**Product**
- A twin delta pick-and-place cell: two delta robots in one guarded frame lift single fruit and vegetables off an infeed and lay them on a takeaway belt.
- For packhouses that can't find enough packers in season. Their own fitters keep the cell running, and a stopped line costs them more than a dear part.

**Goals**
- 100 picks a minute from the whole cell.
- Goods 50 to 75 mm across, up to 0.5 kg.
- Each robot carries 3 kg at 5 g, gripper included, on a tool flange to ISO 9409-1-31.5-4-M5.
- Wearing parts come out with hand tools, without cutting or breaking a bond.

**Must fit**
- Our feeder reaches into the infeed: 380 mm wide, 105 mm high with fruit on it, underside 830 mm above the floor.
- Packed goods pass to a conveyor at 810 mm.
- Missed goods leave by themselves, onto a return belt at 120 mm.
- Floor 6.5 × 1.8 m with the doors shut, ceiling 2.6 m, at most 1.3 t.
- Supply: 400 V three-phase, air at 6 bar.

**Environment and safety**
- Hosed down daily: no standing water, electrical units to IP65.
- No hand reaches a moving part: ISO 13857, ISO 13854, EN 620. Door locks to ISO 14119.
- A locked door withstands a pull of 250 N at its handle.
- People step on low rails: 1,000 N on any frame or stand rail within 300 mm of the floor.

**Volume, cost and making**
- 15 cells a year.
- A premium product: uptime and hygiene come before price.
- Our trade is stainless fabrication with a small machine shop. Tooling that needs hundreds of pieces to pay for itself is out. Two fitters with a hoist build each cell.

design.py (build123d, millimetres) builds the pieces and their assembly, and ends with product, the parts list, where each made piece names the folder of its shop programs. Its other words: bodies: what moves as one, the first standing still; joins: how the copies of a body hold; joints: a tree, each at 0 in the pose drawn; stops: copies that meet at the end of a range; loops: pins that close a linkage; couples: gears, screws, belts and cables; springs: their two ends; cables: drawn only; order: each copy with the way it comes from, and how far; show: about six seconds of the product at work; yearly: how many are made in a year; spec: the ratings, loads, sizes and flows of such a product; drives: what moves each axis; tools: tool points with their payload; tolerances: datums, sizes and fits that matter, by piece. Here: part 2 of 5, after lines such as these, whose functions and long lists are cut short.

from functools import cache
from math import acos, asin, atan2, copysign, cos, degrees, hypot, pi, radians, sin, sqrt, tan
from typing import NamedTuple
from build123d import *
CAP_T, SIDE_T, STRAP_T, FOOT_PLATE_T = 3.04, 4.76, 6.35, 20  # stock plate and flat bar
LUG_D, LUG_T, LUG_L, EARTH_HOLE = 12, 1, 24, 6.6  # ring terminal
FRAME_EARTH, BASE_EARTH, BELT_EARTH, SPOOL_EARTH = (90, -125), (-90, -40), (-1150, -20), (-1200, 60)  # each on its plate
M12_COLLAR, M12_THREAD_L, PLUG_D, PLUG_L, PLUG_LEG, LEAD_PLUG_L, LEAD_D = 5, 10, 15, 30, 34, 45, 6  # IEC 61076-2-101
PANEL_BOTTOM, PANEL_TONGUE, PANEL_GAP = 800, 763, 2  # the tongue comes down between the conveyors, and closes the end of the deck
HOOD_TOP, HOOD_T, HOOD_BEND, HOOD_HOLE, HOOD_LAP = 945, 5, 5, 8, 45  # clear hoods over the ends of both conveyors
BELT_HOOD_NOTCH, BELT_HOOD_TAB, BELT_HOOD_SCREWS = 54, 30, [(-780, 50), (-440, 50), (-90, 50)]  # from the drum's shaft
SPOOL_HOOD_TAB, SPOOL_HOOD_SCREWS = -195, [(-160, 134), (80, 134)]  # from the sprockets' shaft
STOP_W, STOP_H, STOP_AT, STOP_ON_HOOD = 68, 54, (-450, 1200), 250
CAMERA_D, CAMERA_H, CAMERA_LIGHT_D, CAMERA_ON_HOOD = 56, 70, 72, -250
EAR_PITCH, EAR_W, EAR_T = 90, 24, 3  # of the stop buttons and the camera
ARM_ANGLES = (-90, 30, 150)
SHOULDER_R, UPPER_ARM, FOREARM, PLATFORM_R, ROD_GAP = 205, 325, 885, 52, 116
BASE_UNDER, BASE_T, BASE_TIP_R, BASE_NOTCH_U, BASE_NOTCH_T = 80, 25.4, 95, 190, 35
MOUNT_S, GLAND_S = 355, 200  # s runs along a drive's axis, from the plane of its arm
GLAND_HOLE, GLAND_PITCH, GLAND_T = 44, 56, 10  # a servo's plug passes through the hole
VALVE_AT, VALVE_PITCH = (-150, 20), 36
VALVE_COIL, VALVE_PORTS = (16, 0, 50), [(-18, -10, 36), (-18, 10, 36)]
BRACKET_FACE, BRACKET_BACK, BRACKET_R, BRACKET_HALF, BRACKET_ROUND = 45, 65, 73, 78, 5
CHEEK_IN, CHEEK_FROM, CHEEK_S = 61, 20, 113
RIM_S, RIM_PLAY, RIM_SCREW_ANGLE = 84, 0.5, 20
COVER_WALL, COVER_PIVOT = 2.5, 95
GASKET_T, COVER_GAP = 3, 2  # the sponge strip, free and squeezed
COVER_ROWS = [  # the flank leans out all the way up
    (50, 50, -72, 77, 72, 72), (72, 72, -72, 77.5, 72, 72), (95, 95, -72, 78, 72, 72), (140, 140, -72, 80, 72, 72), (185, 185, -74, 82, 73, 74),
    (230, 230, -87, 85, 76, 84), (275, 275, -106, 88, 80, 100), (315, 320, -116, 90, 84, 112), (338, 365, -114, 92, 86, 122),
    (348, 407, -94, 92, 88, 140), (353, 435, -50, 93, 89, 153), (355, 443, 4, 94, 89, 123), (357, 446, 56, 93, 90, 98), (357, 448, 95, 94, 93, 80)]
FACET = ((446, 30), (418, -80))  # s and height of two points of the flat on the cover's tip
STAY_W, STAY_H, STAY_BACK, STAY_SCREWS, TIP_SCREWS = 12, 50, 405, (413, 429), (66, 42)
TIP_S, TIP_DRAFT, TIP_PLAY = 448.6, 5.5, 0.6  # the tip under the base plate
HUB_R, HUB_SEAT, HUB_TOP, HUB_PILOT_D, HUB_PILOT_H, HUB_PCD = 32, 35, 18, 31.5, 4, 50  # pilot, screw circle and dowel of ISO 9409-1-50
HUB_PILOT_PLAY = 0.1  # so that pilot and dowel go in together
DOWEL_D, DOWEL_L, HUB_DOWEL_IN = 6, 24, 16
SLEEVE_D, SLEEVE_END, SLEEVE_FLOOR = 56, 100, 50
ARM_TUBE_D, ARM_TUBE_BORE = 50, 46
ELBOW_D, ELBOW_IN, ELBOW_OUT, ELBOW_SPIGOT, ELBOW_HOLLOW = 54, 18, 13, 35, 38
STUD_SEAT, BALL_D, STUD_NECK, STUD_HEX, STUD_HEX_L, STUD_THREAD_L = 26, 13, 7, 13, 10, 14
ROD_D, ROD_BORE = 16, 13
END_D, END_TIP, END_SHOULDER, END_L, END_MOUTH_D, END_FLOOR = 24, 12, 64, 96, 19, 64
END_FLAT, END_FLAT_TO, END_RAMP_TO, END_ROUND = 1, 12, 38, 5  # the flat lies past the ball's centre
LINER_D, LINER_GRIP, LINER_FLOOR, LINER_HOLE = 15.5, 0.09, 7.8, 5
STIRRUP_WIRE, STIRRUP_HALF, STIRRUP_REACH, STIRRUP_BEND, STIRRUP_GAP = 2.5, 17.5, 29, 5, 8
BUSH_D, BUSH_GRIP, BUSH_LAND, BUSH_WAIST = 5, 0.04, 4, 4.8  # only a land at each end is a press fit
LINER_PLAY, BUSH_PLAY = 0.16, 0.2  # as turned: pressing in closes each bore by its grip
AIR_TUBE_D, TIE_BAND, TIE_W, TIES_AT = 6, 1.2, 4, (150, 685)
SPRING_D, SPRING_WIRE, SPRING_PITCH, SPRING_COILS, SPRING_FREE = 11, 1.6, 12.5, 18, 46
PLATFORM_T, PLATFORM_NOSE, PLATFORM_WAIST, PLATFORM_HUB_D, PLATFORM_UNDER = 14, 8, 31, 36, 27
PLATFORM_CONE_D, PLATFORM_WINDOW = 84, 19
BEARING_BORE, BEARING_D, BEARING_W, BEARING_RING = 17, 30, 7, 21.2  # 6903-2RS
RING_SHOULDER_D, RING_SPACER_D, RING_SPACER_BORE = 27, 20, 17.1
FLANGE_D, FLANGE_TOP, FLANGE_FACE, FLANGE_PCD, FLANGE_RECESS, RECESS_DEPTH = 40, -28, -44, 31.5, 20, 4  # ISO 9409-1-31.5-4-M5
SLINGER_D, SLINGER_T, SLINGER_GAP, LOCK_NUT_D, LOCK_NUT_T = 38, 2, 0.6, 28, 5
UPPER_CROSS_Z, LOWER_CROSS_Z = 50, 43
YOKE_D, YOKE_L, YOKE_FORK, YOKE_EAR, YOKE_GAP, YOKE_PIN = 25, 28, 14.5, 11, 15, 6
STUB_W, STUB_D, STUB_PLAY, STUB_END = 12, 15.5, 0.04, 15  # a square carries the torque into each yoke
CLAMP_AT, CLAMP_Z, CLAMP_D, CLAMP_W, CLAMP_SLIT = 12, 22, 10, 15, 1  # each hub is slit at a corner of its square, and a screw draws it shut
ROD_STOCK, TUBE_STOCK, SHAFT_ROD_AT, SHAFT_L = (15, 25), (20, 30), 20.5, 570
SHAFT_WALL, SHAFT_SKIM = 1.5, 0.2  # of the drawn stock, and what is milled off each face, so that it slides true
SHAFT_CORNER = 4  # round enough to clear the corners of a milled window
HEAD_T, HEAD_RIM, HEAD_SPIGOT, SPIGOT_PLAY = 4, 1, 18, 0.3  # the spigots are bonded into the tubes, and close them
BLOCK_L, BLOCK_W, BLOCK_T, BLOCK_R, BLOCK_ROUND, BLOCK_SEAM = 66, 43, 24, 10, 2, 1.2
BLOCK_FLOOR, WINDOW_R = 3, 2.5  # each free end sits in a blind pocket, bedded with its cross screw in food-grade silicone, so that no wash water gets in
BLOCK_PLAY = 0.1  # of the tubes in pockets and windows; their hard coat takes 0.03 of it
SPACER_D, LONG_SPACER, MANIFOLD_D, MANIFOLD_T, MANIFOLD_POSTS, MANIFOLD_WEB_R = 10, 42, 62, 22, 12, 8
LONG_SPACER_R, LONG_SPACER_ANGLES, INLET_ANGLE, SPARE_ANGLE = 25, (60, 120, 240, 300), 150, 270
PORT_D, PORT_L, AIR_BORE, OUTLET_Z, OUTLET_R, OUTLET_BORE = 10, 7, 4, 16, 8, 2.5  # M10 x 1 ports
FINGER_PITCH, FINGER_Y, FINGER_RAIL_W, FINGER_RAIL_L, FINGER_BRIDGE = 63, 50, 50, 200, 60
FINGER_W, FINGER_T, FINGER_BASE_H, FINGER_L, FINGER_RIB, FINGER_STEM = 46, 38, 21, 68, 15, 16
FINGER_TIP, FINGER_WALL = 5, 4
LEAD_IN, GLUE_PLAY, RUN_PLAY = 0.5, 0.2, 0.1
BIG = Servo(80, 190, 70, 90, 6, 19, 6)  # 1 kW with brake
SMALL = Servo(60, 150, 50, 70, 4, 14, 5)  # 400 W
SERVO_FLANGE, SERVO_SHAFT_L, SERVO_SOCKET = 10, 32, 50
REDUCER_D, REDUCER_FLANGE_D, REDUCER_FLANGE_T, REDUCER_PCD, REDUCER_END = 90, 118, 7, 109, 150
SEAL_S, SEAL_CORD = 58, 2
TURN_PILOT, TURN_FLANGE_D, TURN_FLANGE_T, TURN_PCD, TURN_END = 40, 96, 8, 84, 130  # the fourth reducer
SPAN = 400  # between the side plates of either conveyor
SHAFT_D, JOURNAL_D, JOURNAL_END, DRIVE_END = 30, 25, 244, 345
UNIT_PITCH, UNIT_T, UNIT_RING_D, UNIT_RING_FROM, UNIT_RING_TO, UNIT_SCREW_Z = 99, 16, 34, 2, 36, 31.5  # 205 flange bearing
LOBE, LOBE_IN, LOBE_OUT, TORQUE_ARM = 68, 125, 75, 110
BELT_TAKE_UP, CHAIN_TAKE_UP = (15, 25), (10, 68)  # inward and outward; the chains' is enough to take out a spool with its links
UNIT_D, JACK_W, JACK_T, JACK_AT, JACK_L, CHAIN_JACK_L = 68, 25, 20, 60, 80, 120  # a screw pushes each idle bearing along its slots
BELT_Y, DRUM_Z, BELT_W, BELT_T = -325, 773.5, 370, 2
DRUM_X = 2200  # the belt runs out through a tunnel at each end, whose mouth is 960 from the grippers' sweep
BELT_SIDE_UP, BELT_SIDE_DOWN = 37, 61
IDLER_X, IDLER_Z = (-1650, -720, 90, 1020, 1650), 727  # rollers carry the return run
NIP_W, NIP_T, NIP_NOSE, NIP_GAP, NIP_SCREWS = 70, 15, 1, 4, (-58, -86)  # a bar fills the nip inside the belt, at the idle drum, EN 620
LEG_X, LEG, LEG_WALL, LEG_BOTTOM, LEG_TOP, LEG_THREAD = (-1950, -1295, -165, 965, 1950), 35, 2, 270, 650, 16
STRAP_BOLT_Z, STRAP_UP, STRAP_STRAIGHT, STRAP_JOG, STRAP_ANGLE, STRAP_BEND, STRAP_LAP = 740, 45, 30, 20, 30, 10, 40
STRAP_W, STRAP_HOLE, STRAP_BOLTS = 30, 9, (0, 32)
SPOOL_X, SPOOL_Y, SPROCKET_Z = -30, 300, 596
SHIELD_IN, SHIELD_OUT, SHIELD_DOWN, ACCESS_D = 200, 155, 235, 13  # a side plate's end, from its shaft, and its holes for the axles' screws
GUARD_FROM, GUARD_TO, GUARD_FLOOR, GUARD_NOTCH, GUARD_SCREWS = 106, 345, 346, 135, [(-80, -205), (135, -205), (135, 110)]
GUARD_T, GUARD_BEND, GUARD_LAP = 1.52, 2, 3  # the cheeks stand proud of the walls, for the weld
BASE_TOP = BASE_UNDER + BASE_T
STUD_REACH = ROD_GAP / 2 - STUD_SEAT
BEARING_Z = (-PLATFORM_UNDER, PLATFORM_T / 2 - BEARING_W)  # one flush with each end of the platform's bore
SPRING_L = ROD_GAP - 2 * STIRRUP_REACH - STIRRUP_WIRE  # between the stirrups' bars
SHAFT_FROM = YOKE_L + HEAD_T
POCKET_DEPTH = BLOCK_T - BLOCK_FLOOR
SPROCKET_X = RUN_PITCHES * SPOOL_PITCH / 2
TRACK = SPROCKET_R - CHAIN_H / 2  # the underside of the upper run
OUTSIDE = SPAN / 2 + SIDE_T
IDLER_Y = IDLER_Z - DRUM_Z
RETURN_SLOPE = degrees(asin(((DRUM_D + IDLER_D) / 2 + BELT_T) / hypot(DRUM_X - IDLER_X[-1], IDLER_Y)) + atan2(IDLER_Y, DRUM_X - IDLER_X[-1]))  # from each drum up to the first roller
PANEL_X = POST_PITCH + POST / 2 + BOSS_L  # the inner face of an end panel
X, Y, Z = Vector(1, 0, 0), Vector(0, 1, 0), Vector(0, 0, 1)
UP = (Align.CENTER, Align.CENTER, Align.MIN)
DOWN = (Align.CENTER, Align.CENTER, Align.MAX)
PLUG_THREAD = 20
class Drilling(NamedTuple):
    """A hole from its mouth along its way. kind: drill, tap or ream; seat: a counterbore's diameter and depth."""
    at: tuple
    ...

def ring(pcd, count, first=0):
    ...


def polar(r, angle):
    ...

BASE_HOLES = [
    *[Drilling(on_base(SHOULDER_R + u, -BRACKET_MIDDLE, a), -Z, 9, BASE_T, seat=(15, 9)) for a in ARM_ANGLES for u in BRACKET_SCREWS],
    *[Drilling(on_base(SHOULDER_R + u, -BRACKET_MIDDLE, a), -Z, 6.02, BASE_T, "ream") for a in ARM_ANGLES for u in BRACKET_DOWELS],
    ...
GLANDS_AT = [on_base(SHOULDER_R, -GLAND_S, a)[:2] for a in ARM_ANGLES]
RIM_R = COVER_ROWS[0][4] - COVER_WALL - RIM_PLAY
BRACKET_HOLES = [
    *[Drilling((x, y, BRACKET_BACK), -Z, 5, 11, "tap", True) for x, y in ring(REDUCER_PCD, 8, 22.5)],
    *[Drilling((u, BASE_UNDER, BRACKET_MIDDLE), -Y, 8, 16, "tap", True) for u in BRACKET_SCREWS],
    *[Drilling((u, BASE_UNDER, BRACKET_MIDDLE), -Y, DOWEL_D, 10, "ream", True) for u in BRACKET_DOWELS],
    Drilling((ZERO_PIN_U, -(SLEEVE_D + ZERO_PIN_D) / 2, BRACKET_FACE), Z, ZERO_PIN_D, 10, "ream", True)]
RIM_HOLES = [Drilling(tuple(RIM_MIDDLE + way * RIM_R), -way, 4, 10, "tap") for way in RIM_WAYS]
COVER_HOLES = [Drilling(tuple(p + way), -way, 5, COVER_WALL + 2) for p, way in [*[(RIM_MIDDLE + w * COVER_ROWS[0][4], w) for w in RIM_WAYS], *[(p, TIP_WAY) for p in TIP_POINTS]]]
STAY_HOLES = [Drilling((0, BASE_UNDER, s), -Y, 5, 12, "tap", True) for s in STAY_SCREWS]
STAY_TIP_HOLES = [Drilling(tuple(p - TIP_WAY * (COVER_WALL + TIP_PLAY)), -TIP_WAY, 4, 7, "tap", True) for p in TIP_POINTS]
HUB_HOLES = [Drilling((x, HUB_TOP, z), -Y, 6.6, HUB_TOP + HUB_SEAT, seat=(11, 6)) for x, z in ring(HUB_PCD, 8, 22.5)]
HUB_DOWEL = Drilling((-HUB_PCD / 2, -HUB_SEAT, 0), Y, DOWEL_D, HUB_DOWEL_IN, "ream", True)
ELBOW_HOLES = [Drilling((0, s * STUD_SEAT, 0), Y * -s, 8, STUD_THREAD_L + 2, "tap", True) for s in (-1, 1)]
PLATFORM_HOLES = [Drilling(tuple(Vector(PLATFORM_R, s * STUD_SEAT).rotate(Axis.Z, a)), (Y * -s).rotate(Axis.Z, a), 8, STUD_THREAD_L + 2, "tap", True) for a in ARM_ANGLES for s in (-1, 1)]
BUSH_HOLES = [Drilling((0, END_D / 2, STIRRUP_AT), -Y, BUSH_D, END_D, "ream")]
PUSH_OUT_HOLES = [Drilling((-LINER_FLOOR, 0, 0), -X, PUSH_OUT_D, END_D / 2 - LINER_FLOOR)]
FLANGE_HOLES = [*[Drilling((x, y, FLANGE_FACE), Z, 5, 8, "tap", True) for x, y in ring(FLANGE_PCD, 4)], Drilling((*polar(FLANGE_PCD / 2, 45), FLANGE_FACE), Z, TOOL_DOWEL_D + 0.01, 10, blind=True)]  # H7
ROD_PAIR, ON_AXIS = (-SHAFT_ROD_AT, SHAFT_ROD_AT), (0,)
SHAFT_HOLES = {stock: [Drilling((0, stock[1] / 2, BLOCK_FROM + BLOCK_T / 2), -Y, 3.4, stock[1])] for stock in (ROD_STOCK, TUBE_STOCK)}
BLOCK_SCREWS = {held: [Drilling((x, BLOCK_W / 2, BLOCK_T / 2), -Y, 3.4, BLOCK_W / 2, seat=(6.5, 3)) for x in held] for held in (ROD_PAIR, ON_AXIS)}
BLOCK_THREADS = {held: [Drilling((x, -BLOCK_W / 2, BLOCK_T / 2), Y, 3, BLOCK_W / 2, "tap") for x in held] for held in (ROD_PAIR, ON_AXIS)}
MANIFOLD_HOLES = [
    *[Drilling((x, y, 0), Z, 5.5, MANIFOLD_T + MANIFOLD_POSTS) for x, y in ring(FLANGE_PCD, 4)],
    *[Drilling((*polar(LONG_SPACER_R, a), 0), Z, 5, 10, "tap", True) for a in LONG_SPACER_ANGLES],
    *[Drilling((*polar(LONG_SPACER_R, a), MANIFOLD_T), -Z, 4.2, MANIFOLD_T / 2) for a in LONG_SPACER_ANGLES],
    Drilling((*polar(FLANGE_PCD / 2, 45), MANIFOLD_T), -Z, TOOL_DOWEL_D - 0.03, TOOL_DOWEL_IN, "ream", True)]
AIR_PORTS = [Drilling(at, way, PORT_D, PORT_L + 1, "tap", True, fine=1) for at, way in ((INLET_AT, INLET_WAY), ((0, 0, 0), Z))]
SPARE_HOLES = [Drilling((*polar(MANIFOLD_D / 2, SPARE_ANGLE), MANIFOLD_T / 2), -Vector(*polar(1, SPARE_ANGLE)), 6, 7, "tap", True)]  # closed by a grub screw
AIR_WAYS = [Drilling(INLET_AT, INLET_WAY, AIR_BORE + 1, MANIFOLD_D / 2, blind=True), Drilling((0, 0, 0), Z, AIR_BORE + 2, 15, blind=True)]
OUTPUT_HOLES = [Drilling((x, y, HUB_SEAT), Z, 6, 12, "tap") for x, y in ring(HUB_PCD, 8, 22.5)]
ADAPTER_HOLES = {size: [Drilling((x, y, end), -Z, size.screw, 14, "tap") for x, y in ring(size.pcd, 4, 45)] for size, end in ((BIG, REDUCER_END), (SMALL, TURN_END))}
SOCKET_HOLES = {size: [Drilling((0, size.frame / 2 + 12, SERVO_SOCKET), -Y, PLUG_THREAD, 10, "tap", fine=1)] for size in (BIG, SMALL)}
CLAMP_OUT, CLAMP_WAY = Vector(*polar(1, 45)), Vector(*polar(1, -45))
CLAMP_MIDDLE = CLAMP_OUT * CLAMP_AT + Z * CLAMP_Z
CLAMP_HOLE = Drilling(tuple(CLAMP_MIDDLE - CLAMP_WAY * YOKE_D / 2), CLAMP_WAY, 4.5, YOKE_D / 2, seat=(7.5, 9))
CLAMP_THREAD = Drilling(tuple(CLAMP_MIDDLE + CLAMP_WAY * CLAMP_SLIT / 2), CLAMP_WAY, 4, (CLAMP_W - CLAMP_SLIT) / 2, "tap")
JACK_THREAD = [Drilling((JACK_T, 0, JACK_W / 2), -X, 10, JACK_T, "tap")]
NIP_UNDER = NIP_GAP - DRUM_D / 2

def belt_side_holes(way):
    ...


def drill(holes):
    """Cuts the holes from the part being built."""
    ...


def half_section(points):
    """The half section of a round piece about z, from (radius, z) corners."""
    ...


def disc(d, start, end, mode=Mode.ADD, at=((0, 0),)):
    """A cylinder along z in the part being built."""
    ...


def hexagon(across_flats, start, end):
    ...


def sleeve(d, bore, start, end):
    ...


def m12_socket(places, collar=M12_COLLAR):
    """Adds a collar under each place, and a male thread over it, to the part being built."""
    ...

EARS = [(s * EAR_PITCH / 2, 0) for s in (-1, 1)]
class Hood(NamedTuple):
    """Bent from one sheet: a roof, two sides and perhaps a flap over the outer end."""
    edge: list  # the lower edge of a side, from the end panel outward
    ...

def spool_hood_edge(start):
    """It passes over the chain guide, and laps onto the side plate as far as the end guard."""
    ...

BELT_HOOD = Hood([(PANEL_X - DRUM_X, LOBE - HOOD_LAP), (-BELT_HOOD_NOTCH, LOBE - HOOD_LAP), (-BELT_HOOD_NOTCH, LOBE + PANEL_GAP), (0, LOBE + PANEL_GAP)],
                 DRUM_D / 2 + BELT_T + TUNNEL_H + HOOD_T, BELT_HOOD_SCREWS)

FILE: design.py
INFEED_HOOD = Hood(spool_hood_edge(PANEL_X - SPROCKET_X + SPOOL_X), HOOD_TOP - SPROCKET_Z, SPOOL_HOOD_SCREWS, [(CAMERA_ON_HOOD, 0, CAMERA_D), *[(CAMERA_ON_HOOD, z, HOOD_HOLE) for z, _ in EARS]])
OUTFEED_HOOD = Hood([*spool_hood_edge(PANEL_X - SPROCKET_X - SPOOL_X), (GUARD_FROM - PANEL_GAP, TRACK + 1), (GUARD_TO - HOOD_BEND - GUARD_T / 2, TRACK + 1)],
                    HOOD_TOP - SPROCKET_Z, SPOOL_HOOD_SCREWS, [(STOP_ON_HOOD, z, HOOD_HOLE) for z, _ in EARS], flap=True)


def hood(shape):
    start, (corner, skirt), low = shape.edge[0][0], shape.corner, min(y for _, y in shape.edge)
    roof, half, r = shape.top - HOOD_T / 2, OUTSIDE + HOOD_T / 2, HOOD_BEND + HOOD_T / 2
    with BuildPart() as part:
        with BuildSketch(Plane.YZ.offset(start)):
            with BuildLine():
                FilletPolyline((low, -half), (roof, -half), (roof, half), (low, half), radius=r)
            trace(line_width=HOOD_T)
        extrude(amount=corner - start)
        with BuildSketch():
            Polygon(*shape.edge, (corner, shape.top), (start, shape.top), align=None)
        extrude(amount=SPAN, both=True, mode=Mode.INTERSECT)
        if shape.flap:
            with BuildSketch():
                with BuildLine():
                    FilletPolyline((start, roof), (corner + r, roof), (corner + r, skirt), radius=r)
                trace(line_width=HOOD_T)
            extrude(amount=OUTSIDE - HOOD_BEND, both=True)
        disc(HOOD_HOLE, -SPAN, SPAN, Mode.SUBTRACT, shape.screws)
        drill([Drilling((x, shape.top, z), -Y, d, HOOD_T) for x, z, d in shape.roof_holes])
    return part.part


def make_belt_hood():  # a tunnel, open at belt level: trays go in at the idle end, and goods come out at the other
    return hood(BELT_HOOD)


def make_infeed_hood():
    return hood(INFEED_HOOD)


def make_outfeed_hood():
    return hood(OUTFEED_HOOD)


def ears():
    """Adds a foot with two screw holes to the part being built."""
    with BuildSketch() as foot:
        SlotCenterToCenter(EAR_PITCH, EAR_W)
        with Locations(*EARS):
            Circle(3.3, mode=Mode.SUBTRACT)
    extrude(foot.sketch, EAR_T)


STOP_SOCKET, CAMERA_SOCKET = Pos(0, STOP_W / 2 + M12_COLLAR, STOP_H / 2) * Rot(-90, 0, 0), Pos(0, 0, CAMERA_H + M12_COLLAR)


def make_stop_box():
    with BuildPart() as part:
        with BuildSketch():
            RectangleRounded(STOP_W, STOP_W, 6)
        extrude(amount=STOP_H)
        fillet(part.faces().sort_by(Axis.Z)[-1].edges(), 3)
        ears()
        m12_socket([STOP_SOCKET])
    return part.part


def make_stop_button():
    with BuildPart() as part:
        disc(28, STOP_H, STOP_H + 14)
        disc(40, STOP_H + 14, STOP_H + 26)
        fillet(part.faces().sort_by(Axis.Z)[-1].edges(), 6)
    return part.part


def make_camera():  # looks down, along -z
    with BuildPart() as part:
        disc(CAMERA_LIGHT_D, 0, 16)
        disc(CAMERA_D, 0, CAMERA_H)
        ears()
        disc(CAMERA_D - 4, 0, 2, Mode.SUBTRACT)
        m12_socket([CAMERA_SOCKET])
    return part.part


# ---- Base and drives. A drive's pieces have z along its axis (s), y up and x outward
def tangent_point(point, centre, r, side):
    """Where a line from the point touches the circle."""
    to = Vector(*point) - Vector(*centre)
    return Vector(*centre) + to.normalized().rotate(Axis.Z, side * degrees(acos(r / to.length))) * r


def make_base_plate():
    tip, corner = (SHOULDER_R, -MOUNT_S), Vector(SHOULDER_R + BRACKET_HALF, -BRACKET_FACE)
    notch = [Vector(BASE_NOTCH_U, BASE_NOTCH_T).rotate(Axis.Z, -120), Vector(BASE_NOTCH_U, -BRACKET_FACE), Vector(BASE_NOTCH_U, BASE_NOTCH_T)]
    inner, outer = tangent_point(notch[0], tip, BASE_TIP_R, 1), tangent_point(corner, tip, BASE_TIP_R, -1)
    with BuildPart() as part:
        with BuildSketch(Plane.XY.offset(BASE_UNDER)) as outline:
            with BuildLine():
                for a in ARM_ANGLES:
                    p = [v.rotate(Axis.Z, a) for v in (notch[0], inner, Vector(SHOULDER_R, -MOUNT_S - BASE_TIP_R), outer, corner, *notch[1:])]
                    Line(p[:2])
                    ThreePointArc(p[1:4])
                    Polyline(p[3:])
            make_face()
            fillet([v for v in outline.vertices() if hypot(v.X, v.Y) < SHOULDER_R], 10)
        extrude(amount=BASE_T)
        disc(TURN_PILOT + 0.04, BASE_UNDER, BASE_TOP, Mode.SUBTRACT)
        chamfer(part.faces().sort_by(Axis.Z)[-1].inner_wires()[0].edges(), LEAD_IN)
        disc(GLAND_HOLE, BASE_UNDER, BASE_TOP, Mode.SUBTRACT, GLANDS_AT)
        drill(BASE_HOLES)
    return part.part


def bracket_outline(s):
    flank = tangent_point((BRACKET_HALF, BASE_UNDER), (0, 0), BRACKET_R, -1)
    with BuildSketch(Plane.XY.offset(s)) as outline:
        with BuildLine():
            Polyline(flank, (BRACKET_HALF, BASE_UNDER), (-BRACKET_HALF, BASE_UNDER), (-flank.X, flank.Y))
            ThreePointArc((-flank.X, flank.Y), (0, -BRACKET_R), flank)
        make_face()
    return outline.sketch


CHEEK_SLOPE = Plane((0, CHEEK_FROM, BRACKET_BACK), x_dir=X, z_dir=(0, BRACKET_BACK - CHEEK_S, BASE_UNDER - CHEEK_FROM))


def make_drive_bracket():
    with BuildPart() as part:
        extrude(bracket_outline(BRACKET_BACK), CHEEK_S - BRACKET_BACK, dir=Z)  # the two cheeks
        split(bisect_by=CHEEK_SLOPE, keep=Keep.BOTTOM)
        Box(2 * CHEEK_IN, 2 * BASE_UNDER, CHEEK_S, align=UP, mode=Mode.SUBTRACT)
        extrude(bracket_outline(BRACKET_FACE), BRACKET_BACK - BRACKET_FACE, dir=Z)
        fillet(part.faces().sort_by(Axis.Z)[0].edges().sort_by(Axis.Y)[:-1], BRACKET_ROUND)
        with BuildSketch(Plane.XY.offset(BRACKET_BACK)):  # the rim that carries the cover
            Circle(RIM_R)
            Circle(CHEEK_IN, mode=Mode.SUBTRACT)
            Rectangle(2 * BRACKET_R, BRACKET_R, align=(Align.CENTER, Align.MIN), mode=Mode.SUBTRACT)
        extrude(amount=RIM_S - BRACKET_BACK)
        r = REDUCER_D / 2 + 0.02
        revolve(half_section([(0, BRACKET_FACE), (r, BRACKET_FACE), (r, BRACKET_BACK - 2 * LEAD_IN), (r + 2 * LEAD_IN, BRACKET_BACK), (0, BRACKET_BACK)]), Axis.Z, mode=Mode.SUBTRACT)
        drill(BRACKET_HOLES + RIM_HOLES)
    return part.part


def cover_section(row, before, after, wall):
    """A U with leaning flanks and an elliptic belly, from the pivot line above the cover down to its keel."""
    top, keel = Vector(0, COVER_PIVOT, row[0]), Vector(0, row[2], row[1])
    down = (keel - top).normalized()
    run = Vector(0, after[2] - before[2], after[1] - before[1]).normalized()
    sink = wall / max(down.cross(run).length, 0.7)
    depth, half, belly, curve = (keel - top).length - sink, row[3] - wall, row[4] - wall, row[5] - sink
    touch = tangent_point((half / belly, (depth - curve) / curve), (0, 0), 1, -1)
    start = atan2(touch.Y, touch.X)
    flank = [Vector(half, 0)] + [Vector(belly * cos(t), depth - curve - curve * sin(t)) for t in (start - (start + pi / 2) * k / 60 for k in range(61))]
    side = Wire.make_polygon(flank, close=False)
    points = [side.position_at(k / 12) for k in range(13)]
    points = [top + X * p.X + down * p.Y for p in points] + [top - X * p.X + down * p.Y for p in points[-2::-1]]
    skin = Edge.make_spline(points, parameters=list(range(25)))
    return Wire([*[skin.trim(k / 3, (k + 1) / 3) for k in range(3)], Edge.make_line(points[-1], points[0])])


@cache
def cover_body(wall):
    """The outside of a cover, or with its wall the room inside; it runs past the cover's two open sides."""
    last = len(COVER_ROWS) - 1
    sections = [cover_section(row, COVER_ROWS[max(k - 1, 0)], COVER_ROWS[min(k + 1, last)], wall) for k, row in enumerate(COVER_ROWS)]
    (s0, y0), (s1, y1) = FACET
    with BuildPart() as part:
        add(Solid.make_loft(sections))
        split(bisect_by=Plane((0, y0, s0), z_dir=(0, s1 - s0, y0 - y1)).offset(-wall), keep=Keep.BOTTOM)
    return part.part


def trim_to_seat(gap):
    """Cuts the part being built back to that far from the base plate, the bracket and its cheeks."""
    split(bisect_by=Plane.ZX.offset(BASE_UNDER - gap), keep=Keep.BOTTOM)
    split(bisect_by=Plane.XY.offset(BRACKET_BACK + gap))
    split(bisect_by=CHEEK_SLOPE.offset(gap))


@cache
def make_drive_cover():
    with BuildPart() as part:
        add(cover_body(0))
        trim_to_seat(COVER_GAP)
        add(cover_body(COVER_WALL), mode=Mode.SUBTRACT)
        drill(COVER_HOLES)
    return part.part


def make_cover_gasket():
    """Sponge strip on the cover's edge, as the base and the bracket squeeze it."""
    flats = make_drive_cover().faces().filter_by(GeomType.PLANE)
    with BuildPart() as part:
        front = extrude(flats.filter_by(Plane.XY), COVER_GAP, dir=-Z)
        for face in [*front.faces().group_by(Axis.Y)[-1], *flats.filter_by(lambda f: f.normal_at().Y > 0.5)]:
            extrude(face, 2 * COVER_GAP, dir=Y)
        trim_to_seat(0)
    return part.part


def make_cover_stay():
    front = TIP_S - COVER_WALL - TIP_PLAY
    with BuildPart() as part:
        with BuildSketch(Plane.YZ):
            with BuildLine():
                Polyline((BASE_UNDER, STAY_BACK), (BASE_UNDER, front), (BASE_UNDER - STAY_H, front - STAY_H * tan(radians(TIP_DRAFT))),
                         (BASE_UNDER - STAY_H, front - 16), (BASE_UNDER - 20, STAY_BACK), close=True)
            make_face()
        extrude(amount=STAY_W / 2, both=True)
        drill(STAY_HOLES + STAY_TIP_HOLES)
    return part.part


def adapter(size, end):
    """A reducer's square motor flange, ending at end."""
    with BuildSketch(Plane.XY.offset(end - 22)) as square:
        RectangleRounded(size.frame, size.frame, 4)
    return square.sketch, 22


def input_hub(size, start, end):
    """Sun wheel and keyed hub of a reducer."""
    with BuildPart() as part:
        disc(size.shaft + 3, start, end - 44.05)
        disc(size.shaft - 3, start, end - SERVO_SHAFT_L - 6)
        disc(2 * size.shaft + 2, end - SERVO_SHAFT_L - 6, end - 4)
        disc(size.shaft, end - SERVO_SHAFT_L, end, Mode.SUBTRACT)
        with Locations((size.shaft / 2, 0, end - SERVO_SHAFT_L)):
            Box(size.key, size.key, SERVO_SHAFT_L, align=UP, mode=Mode.SUBTRACT)
    return part.part


def make_reducer_housing():
    r = REDUCER_D / 2
    with BuildPart() as part:
        revolve(half_section([(0, 42), (r - LEAD_IN, 42), (r, 42 + LEAD_IN), (r, SEAL_S - 1.35), (r - 1.6, SEAL_S - 1.35), (r - 1.6, SEAL_S + 1.35), (r, SEAL_S + 1.35), (r, 128), (0, 128)]), Axis.Z)
        disc(REDUCER_FLANGE_D, BRACKET_BACK, BRACKET_BACK + REDUCER_FLANGE_T)
        extrude(*adapter(BIG, REDUCER_END))
        for d, start, end in ((63.2, 42, 48), (80, 48, 72), (66, 72, 106), (16.2, 106, 112), (42, 111.9, REDUCER_END), (BIG.pilot, REDUCER_END - 4, REDUCER_END)):
            disc(d, start, end, Mode.SUBTRACT)
        disc(5.5, BRACKET_BACK, BRACKET_BACK + REDUCER_FLANGE_T, Mode.SUBTRACT, ring(REDUCER_PCD, 8, 22.5))
        drill(ADAPTER_HOLES[BIG])
    return part.part


def make_reducer_bearing():
    return sleeve(80, 60.06, 0, 11)


def make_reducer_output():  # flange and planet carrier
    with BuildPart() as part:
        for d, start, end in ((63, HUB_SEAT, 47.95), (60, 47.95, 72.05), (65, 72.05, 105)):
            disc(d, start, end)
        disc(HUB_PILOT_D, HUB_SEAT, HUB_SEAT + HUB_PILOT_H + 2, Mode.SUBTRACT)
        disc(23, 76, 105, Mode.SUBTRACT)
        disc(DOWEL_D + 0.02, HUB_SEAT, HUB_SEAT + 10, Mode.SUBTRACT, [(-HUB_PCD / 2, 0)])
        drill(OUTPUT_HOLES)
    return part.part


def make_reducer_input():
    return input_hub(BIG, 78, REDUCER_END)

def make_reducer_seal():
    with BuildPart() as part:
        Torus(REDUCER_D / 2 - 1.6 + SEAL_CORD / 2, SEAL_CORD / 2)
    return part.part


def servo_case(size):
    """A servo's flange is on z = 0 and its shaft points down."""
    body = size.length - 35
    with BuildPart() as part:
        with BuildSketch():
            RectangleRounded(size.frame, size.frame, 4)
        extrude(amount=body)
        disc(2 * size.screw + 3, SERVO_FLANGE, body, Mode.SUBTRACT, ring(size.pcd, 4, 45))
        with Locations((0, 0, SERVO_FLANGE)):
            with PolarLocations(size.pcd / 2, 4, 45):
                Box(size.frame / 4, 2 * size.screw + 3, body, align=(Align.MIN, Align.CENTER, Align.MIN), mode=Mode.SUBTRACT)
        disc(size.screw * 1.1, 0, SERVO_FLANGE, Mode.SUBTRACT, ring(size.pcd, 4, 45))
        disc(size.pilot - 0.03, -3, 0)
        disc(size.frame - 6, body, size.length)
        with Locations(Plane((0, size.frame / 2, SERVO_SOCKET), z_dir=Y)):
            Cylinder(13, 12, align=UP)
        rooms = [(size.shaft + 1.2, -3, 2), (2 * size.shaft + 2, 2, 14), (size.frame - 14, 14, body - 40), (2 * size.shaft + 2, body - 40, body - 28), (size.frame - 14, body - 28, size.length - 3)]
        for d, start, end in rooms:
            disc(d, start, end, Mode.SUBTRACT)
        drill(SOCKET_HOLES[size])
    return part.part


def servo_rotor(size):
    body = size.length - 35
    with BuildPart() as part:
        disc(size.shaft, -SERVO_SHAFT_L + 1, 0)
        with Locations((size.shaft / 2, 0, -SERVO_SHAFT_L + 1)):
            Box(size.key, size.key, SERVO_SHAFT_L - 7, align=UP)
        disc(size.shaft + 1, 0, size.length - 12)
        disc(size.shaft + 6, 14.05, body - 40.05)
        disc(size.frame / 2 - 2, 24, body - 50)
    return part.part


def servo_stator(size):
    return sleeve(size.frame - 14, size.frame / 2 - 1, 18, size.length - 79)


def servo_bearing(size):
    return sleeve(2 * size.shaft + 2, size.shaft + 1.06, 0, 12)


def servo_encoder(size):
    return sleeve(size.frame - 14, size.shaft + 1.5, size.length - 26, size.length - 10)


def make_servo_brake():
    return sleeve(BIG.frame - 14, BIG.shaft + 1.5, BIG.length - 63, BIG.length - 33)


def make_servo_plug():
    with BuildPart() as part:
        disc(PLUG_THREAD, -8, 0)
        extrude(*hexagon(24, 0, 8))
        disc(20, 8, 18)
        disc(12.5, 0, 18, Mode.SUBTRACT)
    return part.part


def make_gland():  # its two halves close round the cable, once the plug is through
    with BuildPart() as part:
        with BuildSketch():
            RectangleRounded(GLAND_HOLE + 10, GLAND_PITCH + 16, 16)
        extrude(amount=GLAND_T)
        disc(GLAND_HOLE - 0.4, -4, 0)
        revolve(half_section([(0, GLAND_T), (14, GLAND_T), (9, 22), (0, 22)]), Axis.Z)
        disc(12.5, -4, 22, Mode.SUBTRACT)
        disc(5.5, 0, GLAND_T, Mode.SUBTRACT, ring(GLAND_PITCH, 2, 90))
    return part.part


def make_turn_housing():  # stands on top of the base plate
    with BuildPart() as part:
        disc(TURN_PILOT, -6, 0)
        chamfer(part.faces().sort_by(Axis.Z)[0].edges(), LEAD_IN)
        disc(TURN_FLANGE_D, 0, TURN_FLANGE_T)
        disc(SMALL.frame, TURN_FLANGE_T, TURN_END - 22)
        extrude(*adapter(SMALL, TURN_END))
        for d, start, end in ((17.06, -6, 52), (46, 52, 86), (11.2, 86, 92), (32, 91.9, TURN_END), (SMALL.pilot, TURN_END - 4, TURN_END)):
            disc(d, start, end, Mode.SUBTRACT)
        disc(5.5, 0, TURN_FLANGE_T, Mode.SUBTRACT, ring(TURN_PCD, 4))
        drill(ADAPTER_HOLES[SMALL])
    return part.part


def square_stub(root, tip):
    """Adds the square end that a yoke takes to the part being built."""
    with BuildSketch(Plane.XY.offset(root)) as section:
        Rectangle(STUB_W - STUB_PLAY, STUB_W - STUB_PLAY)
        Circle(STUB_D / 2, mode=Mode.INTERSECT)
    stub = extrude(section.sketch, tip - root, mode=Mode.PRIVATE)
    add(stub.chamfer(LEAD_IN, None, stub.faces().sort_by(Axis.Z)[-1 if tip > root else 0].edges()))


def make_turn_output():
    cross = UPPER_CROSS_Z - BASE_TOP
    with BuildPart() as part:
        disc(17, cross + YOKE_L, 52.05)
        disc(45, 52.05, 85.95)
        square_stub(cross + YOKE_L, cross + STUB_END)
        disc(18, 60, 86, Mode.SUBTRACT)
    return part.part


def make_turn_input():
    return input_hub(SMALL, 62, TURN_END)


def make_air_valve():
    with BuildPart() as part:
        Box(60, VALVE_PITCH + 12, 22, align=UP)
        disc(4.5, 0, 22, Mode.SUBTRACT, [(0, s * VALVE_PITCH / 2) for s in (-1, 1)])
        for d, (x, y, top) in zip((22, 12, 12), (VALVE_COIL, *VALVE_PORTS)):
            disc(d, 22, top, at=[(x, y)])
        disc(12, VALVE_COIL[2], VALVE_COIL[2] + M12_THREAD_L, at=[VALVE_COIL[:2]])
    return part.part


# ---- Arms. The hub has x along the arm and y along the shoulder axis
def make_arm_hub():
    with BuildPart() as part:
        with BuildSketch(Plane.XZ.offset(-HUB_TOP)):
            Circle(HUB_R)
            Rectangle(HUB_R, 2 * HUB_R, align=(Align.MIN, Align.CENTER))
        extrude(amount=HUB_TOP + SLEEVE_D / 2)
        with Locations(Plane.XZ):
            Cylinder(HUB_R, HUB_SEAT, align=UP)
            Cylinder((HUB_PILOT_D - HUB_PILOT_PLAY) / 2, HUB_SEAT + HUB_PILOT_H, align=UP)
        chamfer(part.faces().sort_by(Axis.Y)[0].edges(), LEAD_IN)
        with BuildSketch(Plane.YZ.offset(HUB_R)):
            Circle(SLEEVE_D / 2)
        extrude(amount=SLEEVE_END - HUB_R)
        with BuildSketch(Plane.YZ.offset(SLEEVE_FLOOR)):
            Circle((ARM_TUBE_D + GLUE_PLAY) / 2)
        extrude(amount=SLEEVE_END, mode=Mode.SUBTRACT)
        chamfer(part.faces().sort_by(Axis.X)[-1].edges(), LEAD_IN)
        drill([*HUB_HOLES, HUB_DOWEL])
    return part.part


def make_arm_tube():
    return sleeve(ARM_TUBE_D, ARM_TUBE_BORE, SLEEVE_FLOOR, UPPER_ARM - ELBOW_IN)


SPIGOT_R, SPIGOT_END = (ARM_TUBE_BORE - GLUE_PLAY) / 2, -ELBOW_IN - ELBOW_SPIGOT


def make_elbow():
    r = ELBOW_D / 2
    with BuildPart() as part:
        revolve(half_section([(0, ELBOW_OUT), (r - 1, ELBOW_OUT), (r, ELBOW_OUT - 1), (r, -ELBOW_IN), (SPIGOT_R, -ELBOW_IN), (SPIGOT_R, SPIGOT_END + 1), (SPIGOT_R - 1, SPIGOT_END),
                              (ELBOW_HOLLOW / 2, SPIGOT_END), (ELBOW_HOLLOW / 2, -ELBOW_OUT), (0, -ELBOW_OUT)]), Axis.Z)
        with Locations(*[(0, s * (STUD_SEAT + 5), 0) for s in (-1, 1)]):  # seats for the studs
            Box(ELBOW_D, 10, 2 * ELBOW_IN, mode=Mode.SUBTRACT)
        drill(ELBOW_HOLES)
    return part.part


NECK_Z = sqrt(BALL_D ** 2 - STUD_NECK ** 2) / 2
STUD_HEX_Z, STUD_RELIEF, STUD_RELIEF_D = STUD_REACH - STUD_HEX_L, 2, 6.4


def make_ball_stud():
    end, relief = STUD_REACH + STUD_THREAD_L, STUD_RELIEF / 2
    with BuildPart() as part:
        Sphere(BALL_D / 2)
        revolve(half_section([(0, 0), (STUD_NECK / 2, 0), (STUD_NECK / 2, NECK_Z + 4), (6, STUD_HEX_Z - 2), (6, STUD_HEX_Z), (4, STUD_HEX_Z), (4, end - 1), (3, end), (0, end)]), Axis.Z)
        with Locations((0, 0, STUD_REACH + relief)):  # the thread's relief is fully round
            Torus(STUD_RELIEF_D / 2 + relief, relief, mode=Mode.SUBTRACT)
        extrude(*hexagon(STUD_HEX, STUD_HEX_Z, STUD_REACH))
    return part.part


def make_rod_end():
    """The ball's centre is the origin; the socket opens toward +x and the rod runs along z."""
    r, bore = END_D / 2, (ROD_D + GLUE_PLAY) / 2
    with BuildPart() as part:
        revolve(half_section([(0, -END_TIP), (r, -END_TIP), (r, END_SHOULDER), (END_MOUTH_D / 2, END_L), (bore + LEAD_IN, END_L), (bore, END_L - LEAD_IN), (bore, END_FLOOR), (0, END_FLOOR)]), Axis.Z)
        fillet(part.faces().sort_by(Axis.Z)[0].edges(), END_ROUND)
        with BuildSketch(Plane.XZ):
            with BuildLine():
                Polyline((END_FLAT, -END_TIP), (END_FLAT, END_FLAT_TO), (r, END_RAMP_TO), (r, -END_TIP), close=True)
            make_face()
        extrude(amount=r, both=True, mode=Mode.SUBTRACT)
        with Locations(Plane.YZ.offset(-LINER_FLOOR)):
            Cylinder(LINER_D / 2, LINER_FLOOR + END_FLAT, align=UP, mode=Mode.SUBTRACT)
        drill(BUSH_HOLES + PUSH_OUT_HOLES)
    return part.part


LINER_R, LINER_SEAT_R = (LINER_D + LINER_GRIP) / 2, (BALL_D + LINER_PLAY) / 2


def make_liner():  # a whole half ball, and a straight lip that takes the rod's push and pull
    with BuildPart() as part:
        disc(2 * LINER_R, -LINER_FLOOR, END_FLAT)
        chamfer(part.faces().sort_by(Axis.Z)[0].edges(), LEAD_IN)
        Sphere(LINER_SEAT_R, mode=Mode.SUBTRACT)
        disc(2 * LINER_SEAT_R, 0, END_FLAT, Mode.SUBTRACT)
        disc(LINER_HOLE, -LINER_FLOOR, 0, Mode.SUBTRACT)
    return part.part


BUSH_R = (BUSH_D + BUSH_GRIP) / 2
BUSH_RELIEF = [(BUSH_R, BUSH_LAND), (BUSH_WAIST / 2, BUSH_LAND + LEAD_IN), (BUSH_WAIST / 2, END_D - BUSH_LAND - LEAD_IN), (BUSH_R, END_D - BUSH_LAND)]
BUSH_BORES = [Drilling((0, 0, z), way, STIRRUP_WIRE + BUSH_PLAY, END_D / 2 - STIRRUP_GAP + RUN_PLAY, blind=True) for z, way in ((0, Z), (END_D, -Z))]


def make_stirrup_bush():  # runs right through a rod end, and is pushed out when worn
    with BuildPart() as part:
        revolve(half_section([(0, 0), (BUSH_R, 0), *BUSH_RELIEF, (BUSH_R, END_D), (0, END_D)]), Axis.Z)
        chamfer(part.faces().sort_by(Axis.Z)[0].edges(), LEAD_IN)
        drill(BUSH_BORES)
    return part.part


def make_forearm_tube():
    return sleeve(ROD_D, ROD_BORE, END_FLOOR, FOREARM - END_FLOOR)


def make_stirrup():
    """Its two ends swivel in a rod end's bush, about y; the springs hook on its bar."""
    h, g = STIRRUP_HALF, STIRRUP_GAP
    with BuildPart() as part:
        with BuildLine() as path:
            FilletPolyline((0, g), (0, h), (STIRRUP_REACH, h), (STIRRUP_REACH, -h), (0, -h), (0, -g), radius=STIRRUP_BEND)
        with BuildSketch(Plane((0, g, 0), z_dir=Y)):
            Circle(STIRRUP_WIRE / 2)
        sweep(path=path.line)
    return part.part


def make_spring():
    return sleeve(SPRING_D, SPRING_D - 2 * SPRING_WIRE, 0, SPRING_L)


TUBE_OFFSET = (ROD_D + AIR_TUBE_D) / 2 + TIE_BAND


def make_tube_tie():
    """Round a rod, and round the air tube beside it."""
    loops = ((ROD_D, 0), (AIR_TUBE_D, -TUBE_OFFSET))
    with BuildPart() as part:
        for d, x in loops:
            disc(d + 2 * TIE_BAND, -TIE_W / 2, TIE_W / 2, at=[(x, 0)])
        for d, x in loops:
            disc(d, -TIE_W / 2, TIE_W / 2, Mode.SUBTRACT, [(x, 0)])
    return part.part


# ---- Platform, central shaft and gripper. The platform's origin is the middle of its six balls
PLATFORM_BLANK_R = hypot(PLATFORM_R + PLATFORM_NOSE, STUD_SEAT) + 1
SEAT_R = BEARING_D / 2 + 0.01  # H7
PLATFORM_OUTSIDE = [(PLATFORM_HUB_D / 2, -PLATFORM_UNDER), (PLATFORM_CONE_D / 2, -PLATFORM_T / 2), (PLATFORM_BLANK_R, -PLATFORM_T / 2)]
UPPER_SEAT = [(SEAT_R + LEAD_IN, PLATFORM_T / 2), (SEAT_R, PLATFORM_T / 2 - LEAD_IN), (SEAT_R, BEARING_Z[1]), (RING_SHOULDER_D / 2, BEARING_Z[1])]
LOWER_SEAT = [(SEAT_R + LEAD_IN, -PLATFORM_UNDER), (SEAT_R, LEAD_IN - PLATFORM_UNDER), (SEAT_R, BEARING_Z[0] + BEARING_W), (RING_SHOULDER_D / 2, BEARING_Z[0] + BEARING_W)]
RING_SPACER_L = BEARING_Z[1] - BEARING_Z[0] - BEARING_W


def make_platform():
    nose, neck = PLATFORM_R + PLATFORM_NOSE, PLATFORM_R - PLATFORM_NOSE
    with BuildPart() as part:
        revolve(half_section([*PLATFORM_OUTSIDE, (PLATFORM_BLANK_R, PLATFORM_T / 2), *UPPER_SEAT, *LOWER_SEAT[::-1]]), Axis.Z)
        with BuildSketch():
            with BuildLine():
                for a in ARM_ANGLES:
                    corners = [Vector(u, t).rotate(Axis.Z, a) for u, t in ((neck, -STUD_SEAT), (nose, -STUD_SEAT), (nose, STUD_SEAT), (neck, STUD_SEAT))]
                    Polyline(corners)
                    ThreePointArc(corners[-1], polar(PLATFORM_WAIST, a + 60), corners[0].rotate(Axis.Z, 120))
            make_face()
            with BuildSketch(mode=Mode.PRIVATE) as window:
                Polygon((PLATFORM_WINDOW, 0), (neck, -18), (neck, 18), align=None)
                fillet(window.vertices(), 3.5)
            with PolarLocations(0, 3, ARM_ANGLES[0]):
                add(window.sketch, mode=Mode.SUBTRACT)
        extrude(amount=PLATFORM_UNDER, both=True, mode=Mode.INTERSECT)
        drill(PLATFORM_HOLES)
    return part.part


SPINDLE_R, SPINDLE_TOP, SPINDLE_STEP = BEARING_BORE / 2 + 0.005, LOWER_CROSS_Z - STUB_END, LOWER_CROSS_Z - YOKE_L
SPINDLE_RELIEF, SPINDLE_RELIEF_D, SPINDLE_PITCH = (PLATFORM_T / 2 - 1, PLATFORM_T / 2 + 1), 15.6, 1
RING_FACE_D = BEARING_RING - 0.4


def spindle_outside(stock=0):
    """From the stub's root to the flange; the bearing seat is ground, and has that stock before."""
    shoulder, thread = RING_FACE_D / 2, BEARING_BORE / 2
    return [(STUB_D / 2, SPINDLE_STEP), (thread, SPINDLE_STEP - thread + STUB_D / 2), (thread, SPINDLE_RELIEF[1]), (SPINDLE_R + stock, SPINDLE_RELIEF[0]), (SPINDLE_R + stock, BEARING_Z[0]),
            (shoulder, BEARING_Z[0]), (shoulder, FLANGE_TOP), (FLANGE_D / 2 - LEAD_IN, FLANGE_TOP), (FLANGE_D / 2, FLANGE_TOP - LEAD_IN), (FLANGE_D / 2, FLANGE_FACE)]


def make_spindle():
    with BuildPart() as part:
        revolve(half_section([(0, SPINDLE_STEP), *spindle_outside(), (0, FLANGE_FACE)]), Axis.Z)
        square_stub(SPINDLE_STEP, SPINDLE_TOP)
        add(sleeve(BEARING_RING, SPINDLE_RELIEF_D, *SPINDLE_RELIEF), mode=Mode.SUBTRACT)
        disc(FLANGE_RECESS, FLANGE_FACE, FLANGE_FACE + RECESS_DEPTH, Mode.SUBTRACT)
        drill(FLANGE_HOLES)
    return part.part


def make_bearing_inner():
    return sleeve(BEARING_RING, BEARING_BORE, 0, BEARING_W)


def make_bearing_outer():
    with BuildPart() as part:
        disc(BEARING_D, 0, BEARING_W)
        disc(BEARING_RING + 0.06, 0, BEARING_W, Mode.SUBTRACT)
        for z in (0, BEARING_W - 0.3):
            disc(BEARING_D - 3.5, z, z + 0.3, Mode.SUBTRACT)
    return part.part


def make_bearing_spacer():  # as long as the platform's shoulder, between the inner rings
    return sleeve(RING_SPACER_D, RING_SPACER_BORE, 0, RING_SPACER_L)


SLINGER = [(RING_FACE_D / 2, 0), (RING_FACE_D / 2, SLINGER_GAP), (SLINGER_D / 2, SLINGER_GAP), (SLINGER_D / 2, SLINGER_T)]


def make_slinger():  # bears on the inner ring only, and throws water clear of the upper bearing
    with BuildPart() as part:
        revolve(half_section([(RING_SPACER_BORE / 2, 0), *SLINGER, (RING_SPACER_BORE / 2, SLINGER_T)]), Axis.Z)
    return part.part


def make_lock_nut():
    with BuildPart() as part:
        add(sleeve(LOCK_NUT_D, BEARING_BORE, 0, LOCK_NUT_T))
        with PolarLocations(LOCK_NUT_D / 2, 4):
            Box(4, 4, LOCK_NUT_T, align=UP, mode=Mode.SUBTRACT)
    return part.part


def make_yoke():
    """Half of a universal joint: the cross is at the origin, its pins along x, and the hub up, drawn shut on its square."""
    with BuildPart() as part:
        with BuildSketch(Plane.YZ):
            with Locations((0, YOKE_FORK / 2)):
                SlotCenterToCenter(YOKE_FORK, YOKE_EAR, rotation=90)
            Circle(YOKE_PIN / 2 + 0.02, mode=Mode.SUBTRACT)
        extrude(amount=YOKE_D / 2, both=True)
        Box(YOKE_GAP, YOKE_D, 2 * YOKE_FORK, mode=Mode.SUBTRACT)
        Cylinder(YOKE_D / 2, 2 * YOKE_FORK, mode=Mode.INTERSECT)
        disc(YOKE_D, YOKE_FORK, YOKE_L)
        with Locations((0, 0, YOKE_FORK)):
            square = Box(STUB_W - STUB_PLAY, STUB_W - STUB_PLAY, YOKE_L, align=UP, mode=Mode.SUBTRACT)
        chamfer(part.faces().sort_by(Axis.Z)[-1].edges(), LEAD_IN)
        with Locations(Plane(CLAMP_MIDDLE, x_dir=CLAMP_OUT, z_dir=CLAMP_WAY)):  # the lug for the screw
            Cylinder(CLAMP_D / 2, CLAMP_W)
        add(square, mode=Mode.SUBTRACT)
        with Locations(Plane(CLAMP_MIDDLE, x_dir=CLAMP_OUT)):
            Box(2 * CLAMP_AT, CLAMP_SLIT, YOKE_L, mode=Mode.SUBTRACT)
        drill([CLAMP_HOLE, CLAMP_THREAD])
    return part.part


def make_cross():
    with BuildPart() as part:
        Box(YOKE_GAP - 0.1, YOKE_GAP - 0.1, YOKE_EAR)
        for turn in ((90, 0, 0), (0, 90, 0)):
            Cylinder(YOKE_PIN / 2, YOKE_D - 1, rotation=turn)
    return part.part


def resized(stock, by):
    """A tube's two widths, changed by so much a side."""
    return [width + 2 * by for width in stock]


def spigot_head(stock, places):
    """The square for a yoke, a plate that stops the slide, and a spigot for each tube."""
    width, depth = resized(stock, HEAD_RIM)
    with BuildPart() as part:
        with BuildSketch(Plane.XY.offset(YOKE_L)):
            RectangleRounded(width + places[-1] - places[0], depth, SHAFT_CORNER + HEAD_RIM)
        extrude(amount=HEAD_T)
        with BuildSketch(Plane.XY.offset(SHAFT_FROM)):
            with Locations(*[(x, 0) for x in places]):
                RectangleRounded(*resized(stock, -SHAFT_WALL - SPIGOT_PLAY / 2), SHAFT_CORNER - SHAFT_WALL)
        extrude(amount=HEAD_SPIGOT)
        chamfer(part.edges().group_by(Axis.Z)[-1], LEAD_IN)
        square_stub(YOKE_L, STUB_END)
    return part.part


def make_shaft_head():
    return spigot_head(ROD_STOCK, ROD_PAIR)


def make_tube_head():
    return spigot_head(TUBE_STOCK, ON_AXIS)


def sliding_tube(stock):
    with BuildPart() as part:
        with BuildSketch(Plane.XY.offset(SHAFT_FROM)):
            RectangleRounded(*stock, SHAFT_CORNER)
            Rectangle(*resized(stock, -SHAFT_SKIM), mode=Mode.INTERSECT)
            RectangleRounded(*resized(stock, -SHAFT_WALL), SHAFT_CORNER - SHAFT_WALL, mode=Mode.SUBTRACT)
        extrude(amount=SHAFT_L)
        drill(SHAFT_HOLES[stock])
    return part.part


def make_shaft_rod():
    return sliding_tube(ROD_STOCK)


def make_shaft_tube():
    return sliding_tube(TUBE_STOCK)


def block_openings(held):
    """Place, widths and depth of the opening for each tube: a pocket if the block holds it, else a window."""
    tubes = [(x, stock) for stock, places in ((ROD_STOCK, ROD_PAIR), (TUBE_STOCK, ON_AXIS)) for x in places]
    return [(x, resized(stock, BLOCK_PLAY / 2 - SHAFT_SKIM), POCKET_DEPTH if x in held else BLOCK_T) for x, stock in tubes]


def sliding_block(held):
    """The flats of its openings carry the torque; the cross screws only keep it on."""
    with BuildPart() as part:
        with BuildSketch():
            RectangleRounded(BLOCK_L, BLOCK_W, BLOCK_R)
        extrude(amount=BLOCK_T)
        fillet(part.edges().filter_by(Axis.Z, reverse=True), BLOCK_ROUND)
        with BuildSketch(Plane.XY.offset(BLOCK_T / 2)):  # the seam
            Rectangle(BLOCK_L + 2, BLOCK_W + 2)
            RectangleRounded(BLOCK_L - BLOCK_SEAM, BLOCK_W - BLOCK_SEAM, BLOCK_R - BLOCK_SEAM / 2, mode=Mode.SUBTRACT)
        extrude(amount=BLOCK_SEAM / 2, both=True, mode=Mode.SUBTRACT)
        for x, widths, depth in block_openings(held):
            with BuildSketch():
                with Locations((x, 0)):
                    RectangleRounded(*widths, WINDOW_R)
            extrude(amount=depth, mode=Mode.SUBTRACT)
        ends = part.faces().filter_by(Plane.XY).sort_by(Axis.Z)
        chamfer([edge for face in (ends[0], ends[-1]) for mouth in face.inner_wires() for edge in mouth.edges()], LEAD_IN)
        drill(BLOCK_SCREWS[held] + BLOCK_THREADS[held])
    return part.part


def make_guide_block():  # on the ends of the two rods; the tube slides through it
    return sliding_block(ROD_PAIR)


def make_tube_block():  # on the end of the tube; the two rods slide through it
    return sliding_block(ON_AXIS)


def make_long_spacer():
    return sleeve(SPACER_D, 5.5, 0, LONG_SPACER)


MANIFOLD_FACE = MANIFOLD_T + MANIFOLD_POSTS
SPIGOT = [(FLANGE_RECESS / 2 - 0.01 - LEAD_IN, MANIFOLD_FACE + RECESS_DEPTH - 0.5), (FLANGE_RECESS / 2 - 0.01, MANIFOLD_FACE + RECESS_DEPTH - 0.5 - LEAD_IN), (FLANGE_RECESS / 2 - 0.01, MANIFOLD_FACE)]


def make_manifold():
    """Its four posts bear on the tool flange; a spigot between them centres it, and a dowel clocks it."""
    with BuildPart() as part:
        disc(MANIFOLD_D, 0, MANIFOLD_T)
        chamfer(part.edges().filter_by(GeomType.CIRCLE), LEAD_IN)
        with BuildSketch(Plane.XY.offset(MANIFOLD_T)) as posts:
            for turn in (0, 90):
                SlotCenterToCenter(FLANGE_PCD, SPACER_D, rotation=turn)
            fillet([v for v in posts.vertices() if hypot(v.X, v.Y) < SPACER_D], MANIFOLD_WEB_R)
        extrude(amount=MANIFOLD_POSTS)
        revolve(half_section([(0, SPIGOT[0][1]), *SPIGOT, (0, MANIFOLD_FACE)]), Axis.Z)
        drill(MANIFOLD_HOLES + AIR_WAYS + AIR_PORTS + SPARE_HOLES)
    return part.part


def make_finger_plate():
    with BuildPart() as part:
        with BuildSketch():
            with GridLocations(FINGER_PITCH, 0, 3, 1):
                RectangleRounded(FINGER_RAIL_W, FINGER_RAIL_L, 15)
            Rectangle(2 * FINGER_PITCH, FINGER_BRIDGE)
            with GridLocations(FINGER_PITCH, FINGER_RAIL_L - 72, 3, 2):
                SlotCenterToCenter(40, 10.5, rotation=90, mode=Mode.SUBTRACT)
            with Locations(*[polar(LONG_SPACER_R, a) for a in LONG_SPACER_ANGLES]):
                Circle(2.75, mode=Mode.SUBTRACT)
            with Locations(*ring(FLANGE_PCD, 4)):  # the flange's screws pass through, so the gripper comes off whole
                Circle(4.75, mode=Mode.SUBTRACT)
        extrude(amount=SIDE_T)
    return part.part


def make_finger_base():
    """Hangs from z = 0 by a hollow stem with a push-in fitting."""
    with BuildPart() as part:
        with BuildSketch():
            RectangleRounded(FINGER_W, FINGER_T, 6)
        extrude(amount=-FINGER_BASE_H)
        disc(10, 0, FINGER_STEM)
        disc(4.2, -FINGER_BASE_H, FINGER_STEM, Mode.SUBTRACT)
    return part.part


def make_finger():
    """A silicone bellows with a flat pad toward -y and a slim tip: air swells the ribs and curls it inward, and vacuum opens it."""
    pad, ribs = -FINGER_T / 2 - 1, 3 * FINGER_RIB + 2
    with BuildPart() as part:
        with BuildSketch(Plane.YZ):
            with BuildLine():
                Polyline((pad, 0), (10, 0), (6, 1 - ribs), (pad + 2 * FINGER_TIP, -ribs - 8), (pad + FINGER_TIP, -FINGER_L), (pad, -FINGER_L), close=True)
            make_face()
        extrude(amount=FINGER_W / 2 - 7, both=True)
        with BuildSketch(Plane.XZ):
            RectangleRounded(FINGER_W - 14, 2 * FINGER_L, 10)
        extrude(amount=FINGER_T, both=True, mode=Mode.INTERSECT)
        for k in range(3):
            with BuildSketch(Plane.XY.offset(-k * (FINGER_RIB + 1))):
                with Locations((0, -k)):
                    RectangleRounded(FINGER_W, FINGER_T - 2 * k, 13)
            rib = extrude(amount=-FINGER_RIB, mode=Mode.PRIVATE)
            add(rib.fillet(5, rib.edges().filter_by(Axis.Z, reverse=True)))
            with BuildSketch(Plane.XY.offset(-k * (FINGER_RIB + 1) - 3)):
                with Locations((0, -k)):
                    RectangleRounded(FINGER_W - 2 * FINGER_WALL, FINGER_T - 2 * k - 2 * FINGER_WALL, 13 - FINGER_WALL)
            extrude(amount=6 - FINGER_RIB, mode=Mode.SUBTRACT)
        with Locations((0, -4, 0)):
            Box(FINGER_W - 22, 16, ribs - 6, align=DOWN, mode=Mode.SUBTRACT)
    return part.part


def make_air_inlet():
    with BuildPart() as part:
        disc(PORT_D, -PORT_L, 0)
        extrude(*hexagon(13, 0, 6))
        disc(11, 6, 16)
        disc(AIR_TUBE_D + 0.2, 4, 16, Mode.SUBTRACT)
        disc(AIR_BORE, -PORT_L, 4, Mode.SUBTRACT)
    return part.part


def make_air_divider():
    with BuildPart() as part:
        disc(PORT_D, -PORT_L, 0)
        extrude(*hexagon(2 * OUTLET_R, 0, OUTLET_Z + 6))
        disc(AIR_BORE + 2, OUTLET_Z - 3, OUTLET_Z + 3, Mode.SUBTRACT)
        disc(AIR_BORE, -PORT_L, OUTLET_Z, Mode.SUBTRACT)
        drill([Drilling((x, y, OUTLET_Z), -Vector(x, y).normalized(), OUTLET_BORE, OUTLET_R - 2, seat=(4.2, 3)) for x, y in ring(2 * OUTLET_R, 6, 30)])
    return part.part


# ---- Conveyors. Side plates lie in xy, with the origin midway between the two shafts; shafts run along z
def shaft_end(x, take_up):
    """The slot for a shaft, open to the plate's end, and the holes for its bearing; the idle end has slots, to tension."""
    way, idle = copysign(1, x), x < 0
    inward, outward = take_up if idle else (0, 0)
    with BuildSketch() as cuts:
        with Locations((x + way * (SHIELD_OUT - inward), 0)):
            SlotCenterToCenter(2 * SHIELD_OUT, SHAFT_D + 3)
        with Locations(*[(x + way * (outward - inward) / 2, s * UNIT_PITCH / 2) for s in (-1, 1)]):
            if idle:
                SlotCenterToCenter(inward + outward, 11)
            else:
                Circle(5.5)
        if not idle:
            with Locations((x - way * TORQUE_ARM, 0)):
                Circle(5.5)
    return cuts.sketch

NIP = Rot(0, 0, -RETURN_SLOPE)  # from a drum's shaft, with x outward along the return run


def belt_side(way):
    with BuildPart() as part:
        with BuildSketch():
            with Locations((way * DRUM_X / 2, (BELT_SIDE_UP - BELT_SIDE_DOWN) / 2)):
                Rectangle(DRUM_X, BELT_SIDE_UP + BELT_SIDE_DOWN)
            with Locations((way * (DRUM_X + (LOBE_OUT - LOBE_IN) / 2), 0)):
                RectangleRounded(LOBE_IN + LOBE_OUT, 2 * LOBE, 12)
            with Locations(*[(way * (DRUM_X + x), 0) for x, _ in BELT_HOOD_SCREWS[:-1]]):  # tabs for the hood
                RectangleRounded(BELT_HOOD_TAB, LOBE, 12, align=(Align.CENTER, Align.MIN))
            add(shaft_end(way * DRUM_X, BELT_TAKE_UP), mode=Mode.SUBTRACT)
            with Locations(*[(x, STRAP_BOLT_Z + up - DRUM_Z) for x in LEG_X for up in STRAP_BOLTS if x * way > 0], *[(x, IDLER_Y) for x in IDLER_X if x * way > 0]):
                Circle(STRAP_HOLE / 2, mode=Mode.SUBTRACT)
            if way < 0:
                with Locations(BELT_EARTH):
                    Circle(EARTH_HOLE / 2, mode=Mode.SUBTRACT)
                near, far = -NIP_SCREWS[0] - BELT_TAKE_UP[1], -NIP_SCREWS[1] + BELT_TAKE_UP[0]
                with Locations(Pos(-DRUM_X, 0) * NIP.inverse() * Pos((near + far) / 2, NIP_UNDER + NIP_T / 2)):  # the nip bar follows the take-up
                    SlotCenterToCenter(far - near, 6.6, mode=Mode.SUBTRACT)
        extrude(amount=SIDE_T)
        drill(belt_side_holes(way))
    return part.part


def make_belt_idle_side():
    return belt_side(-1)


def make_belt_drive_side():
    return belt_side(1)


def make_jack_block():
    with BuildPart() as part:
        Box(JACK_T, JACK_W, JACK_W, align=(Align.MIN, Align.CENTER, Align.MIN))
        drill(JACK_THREAD)
    return part.part
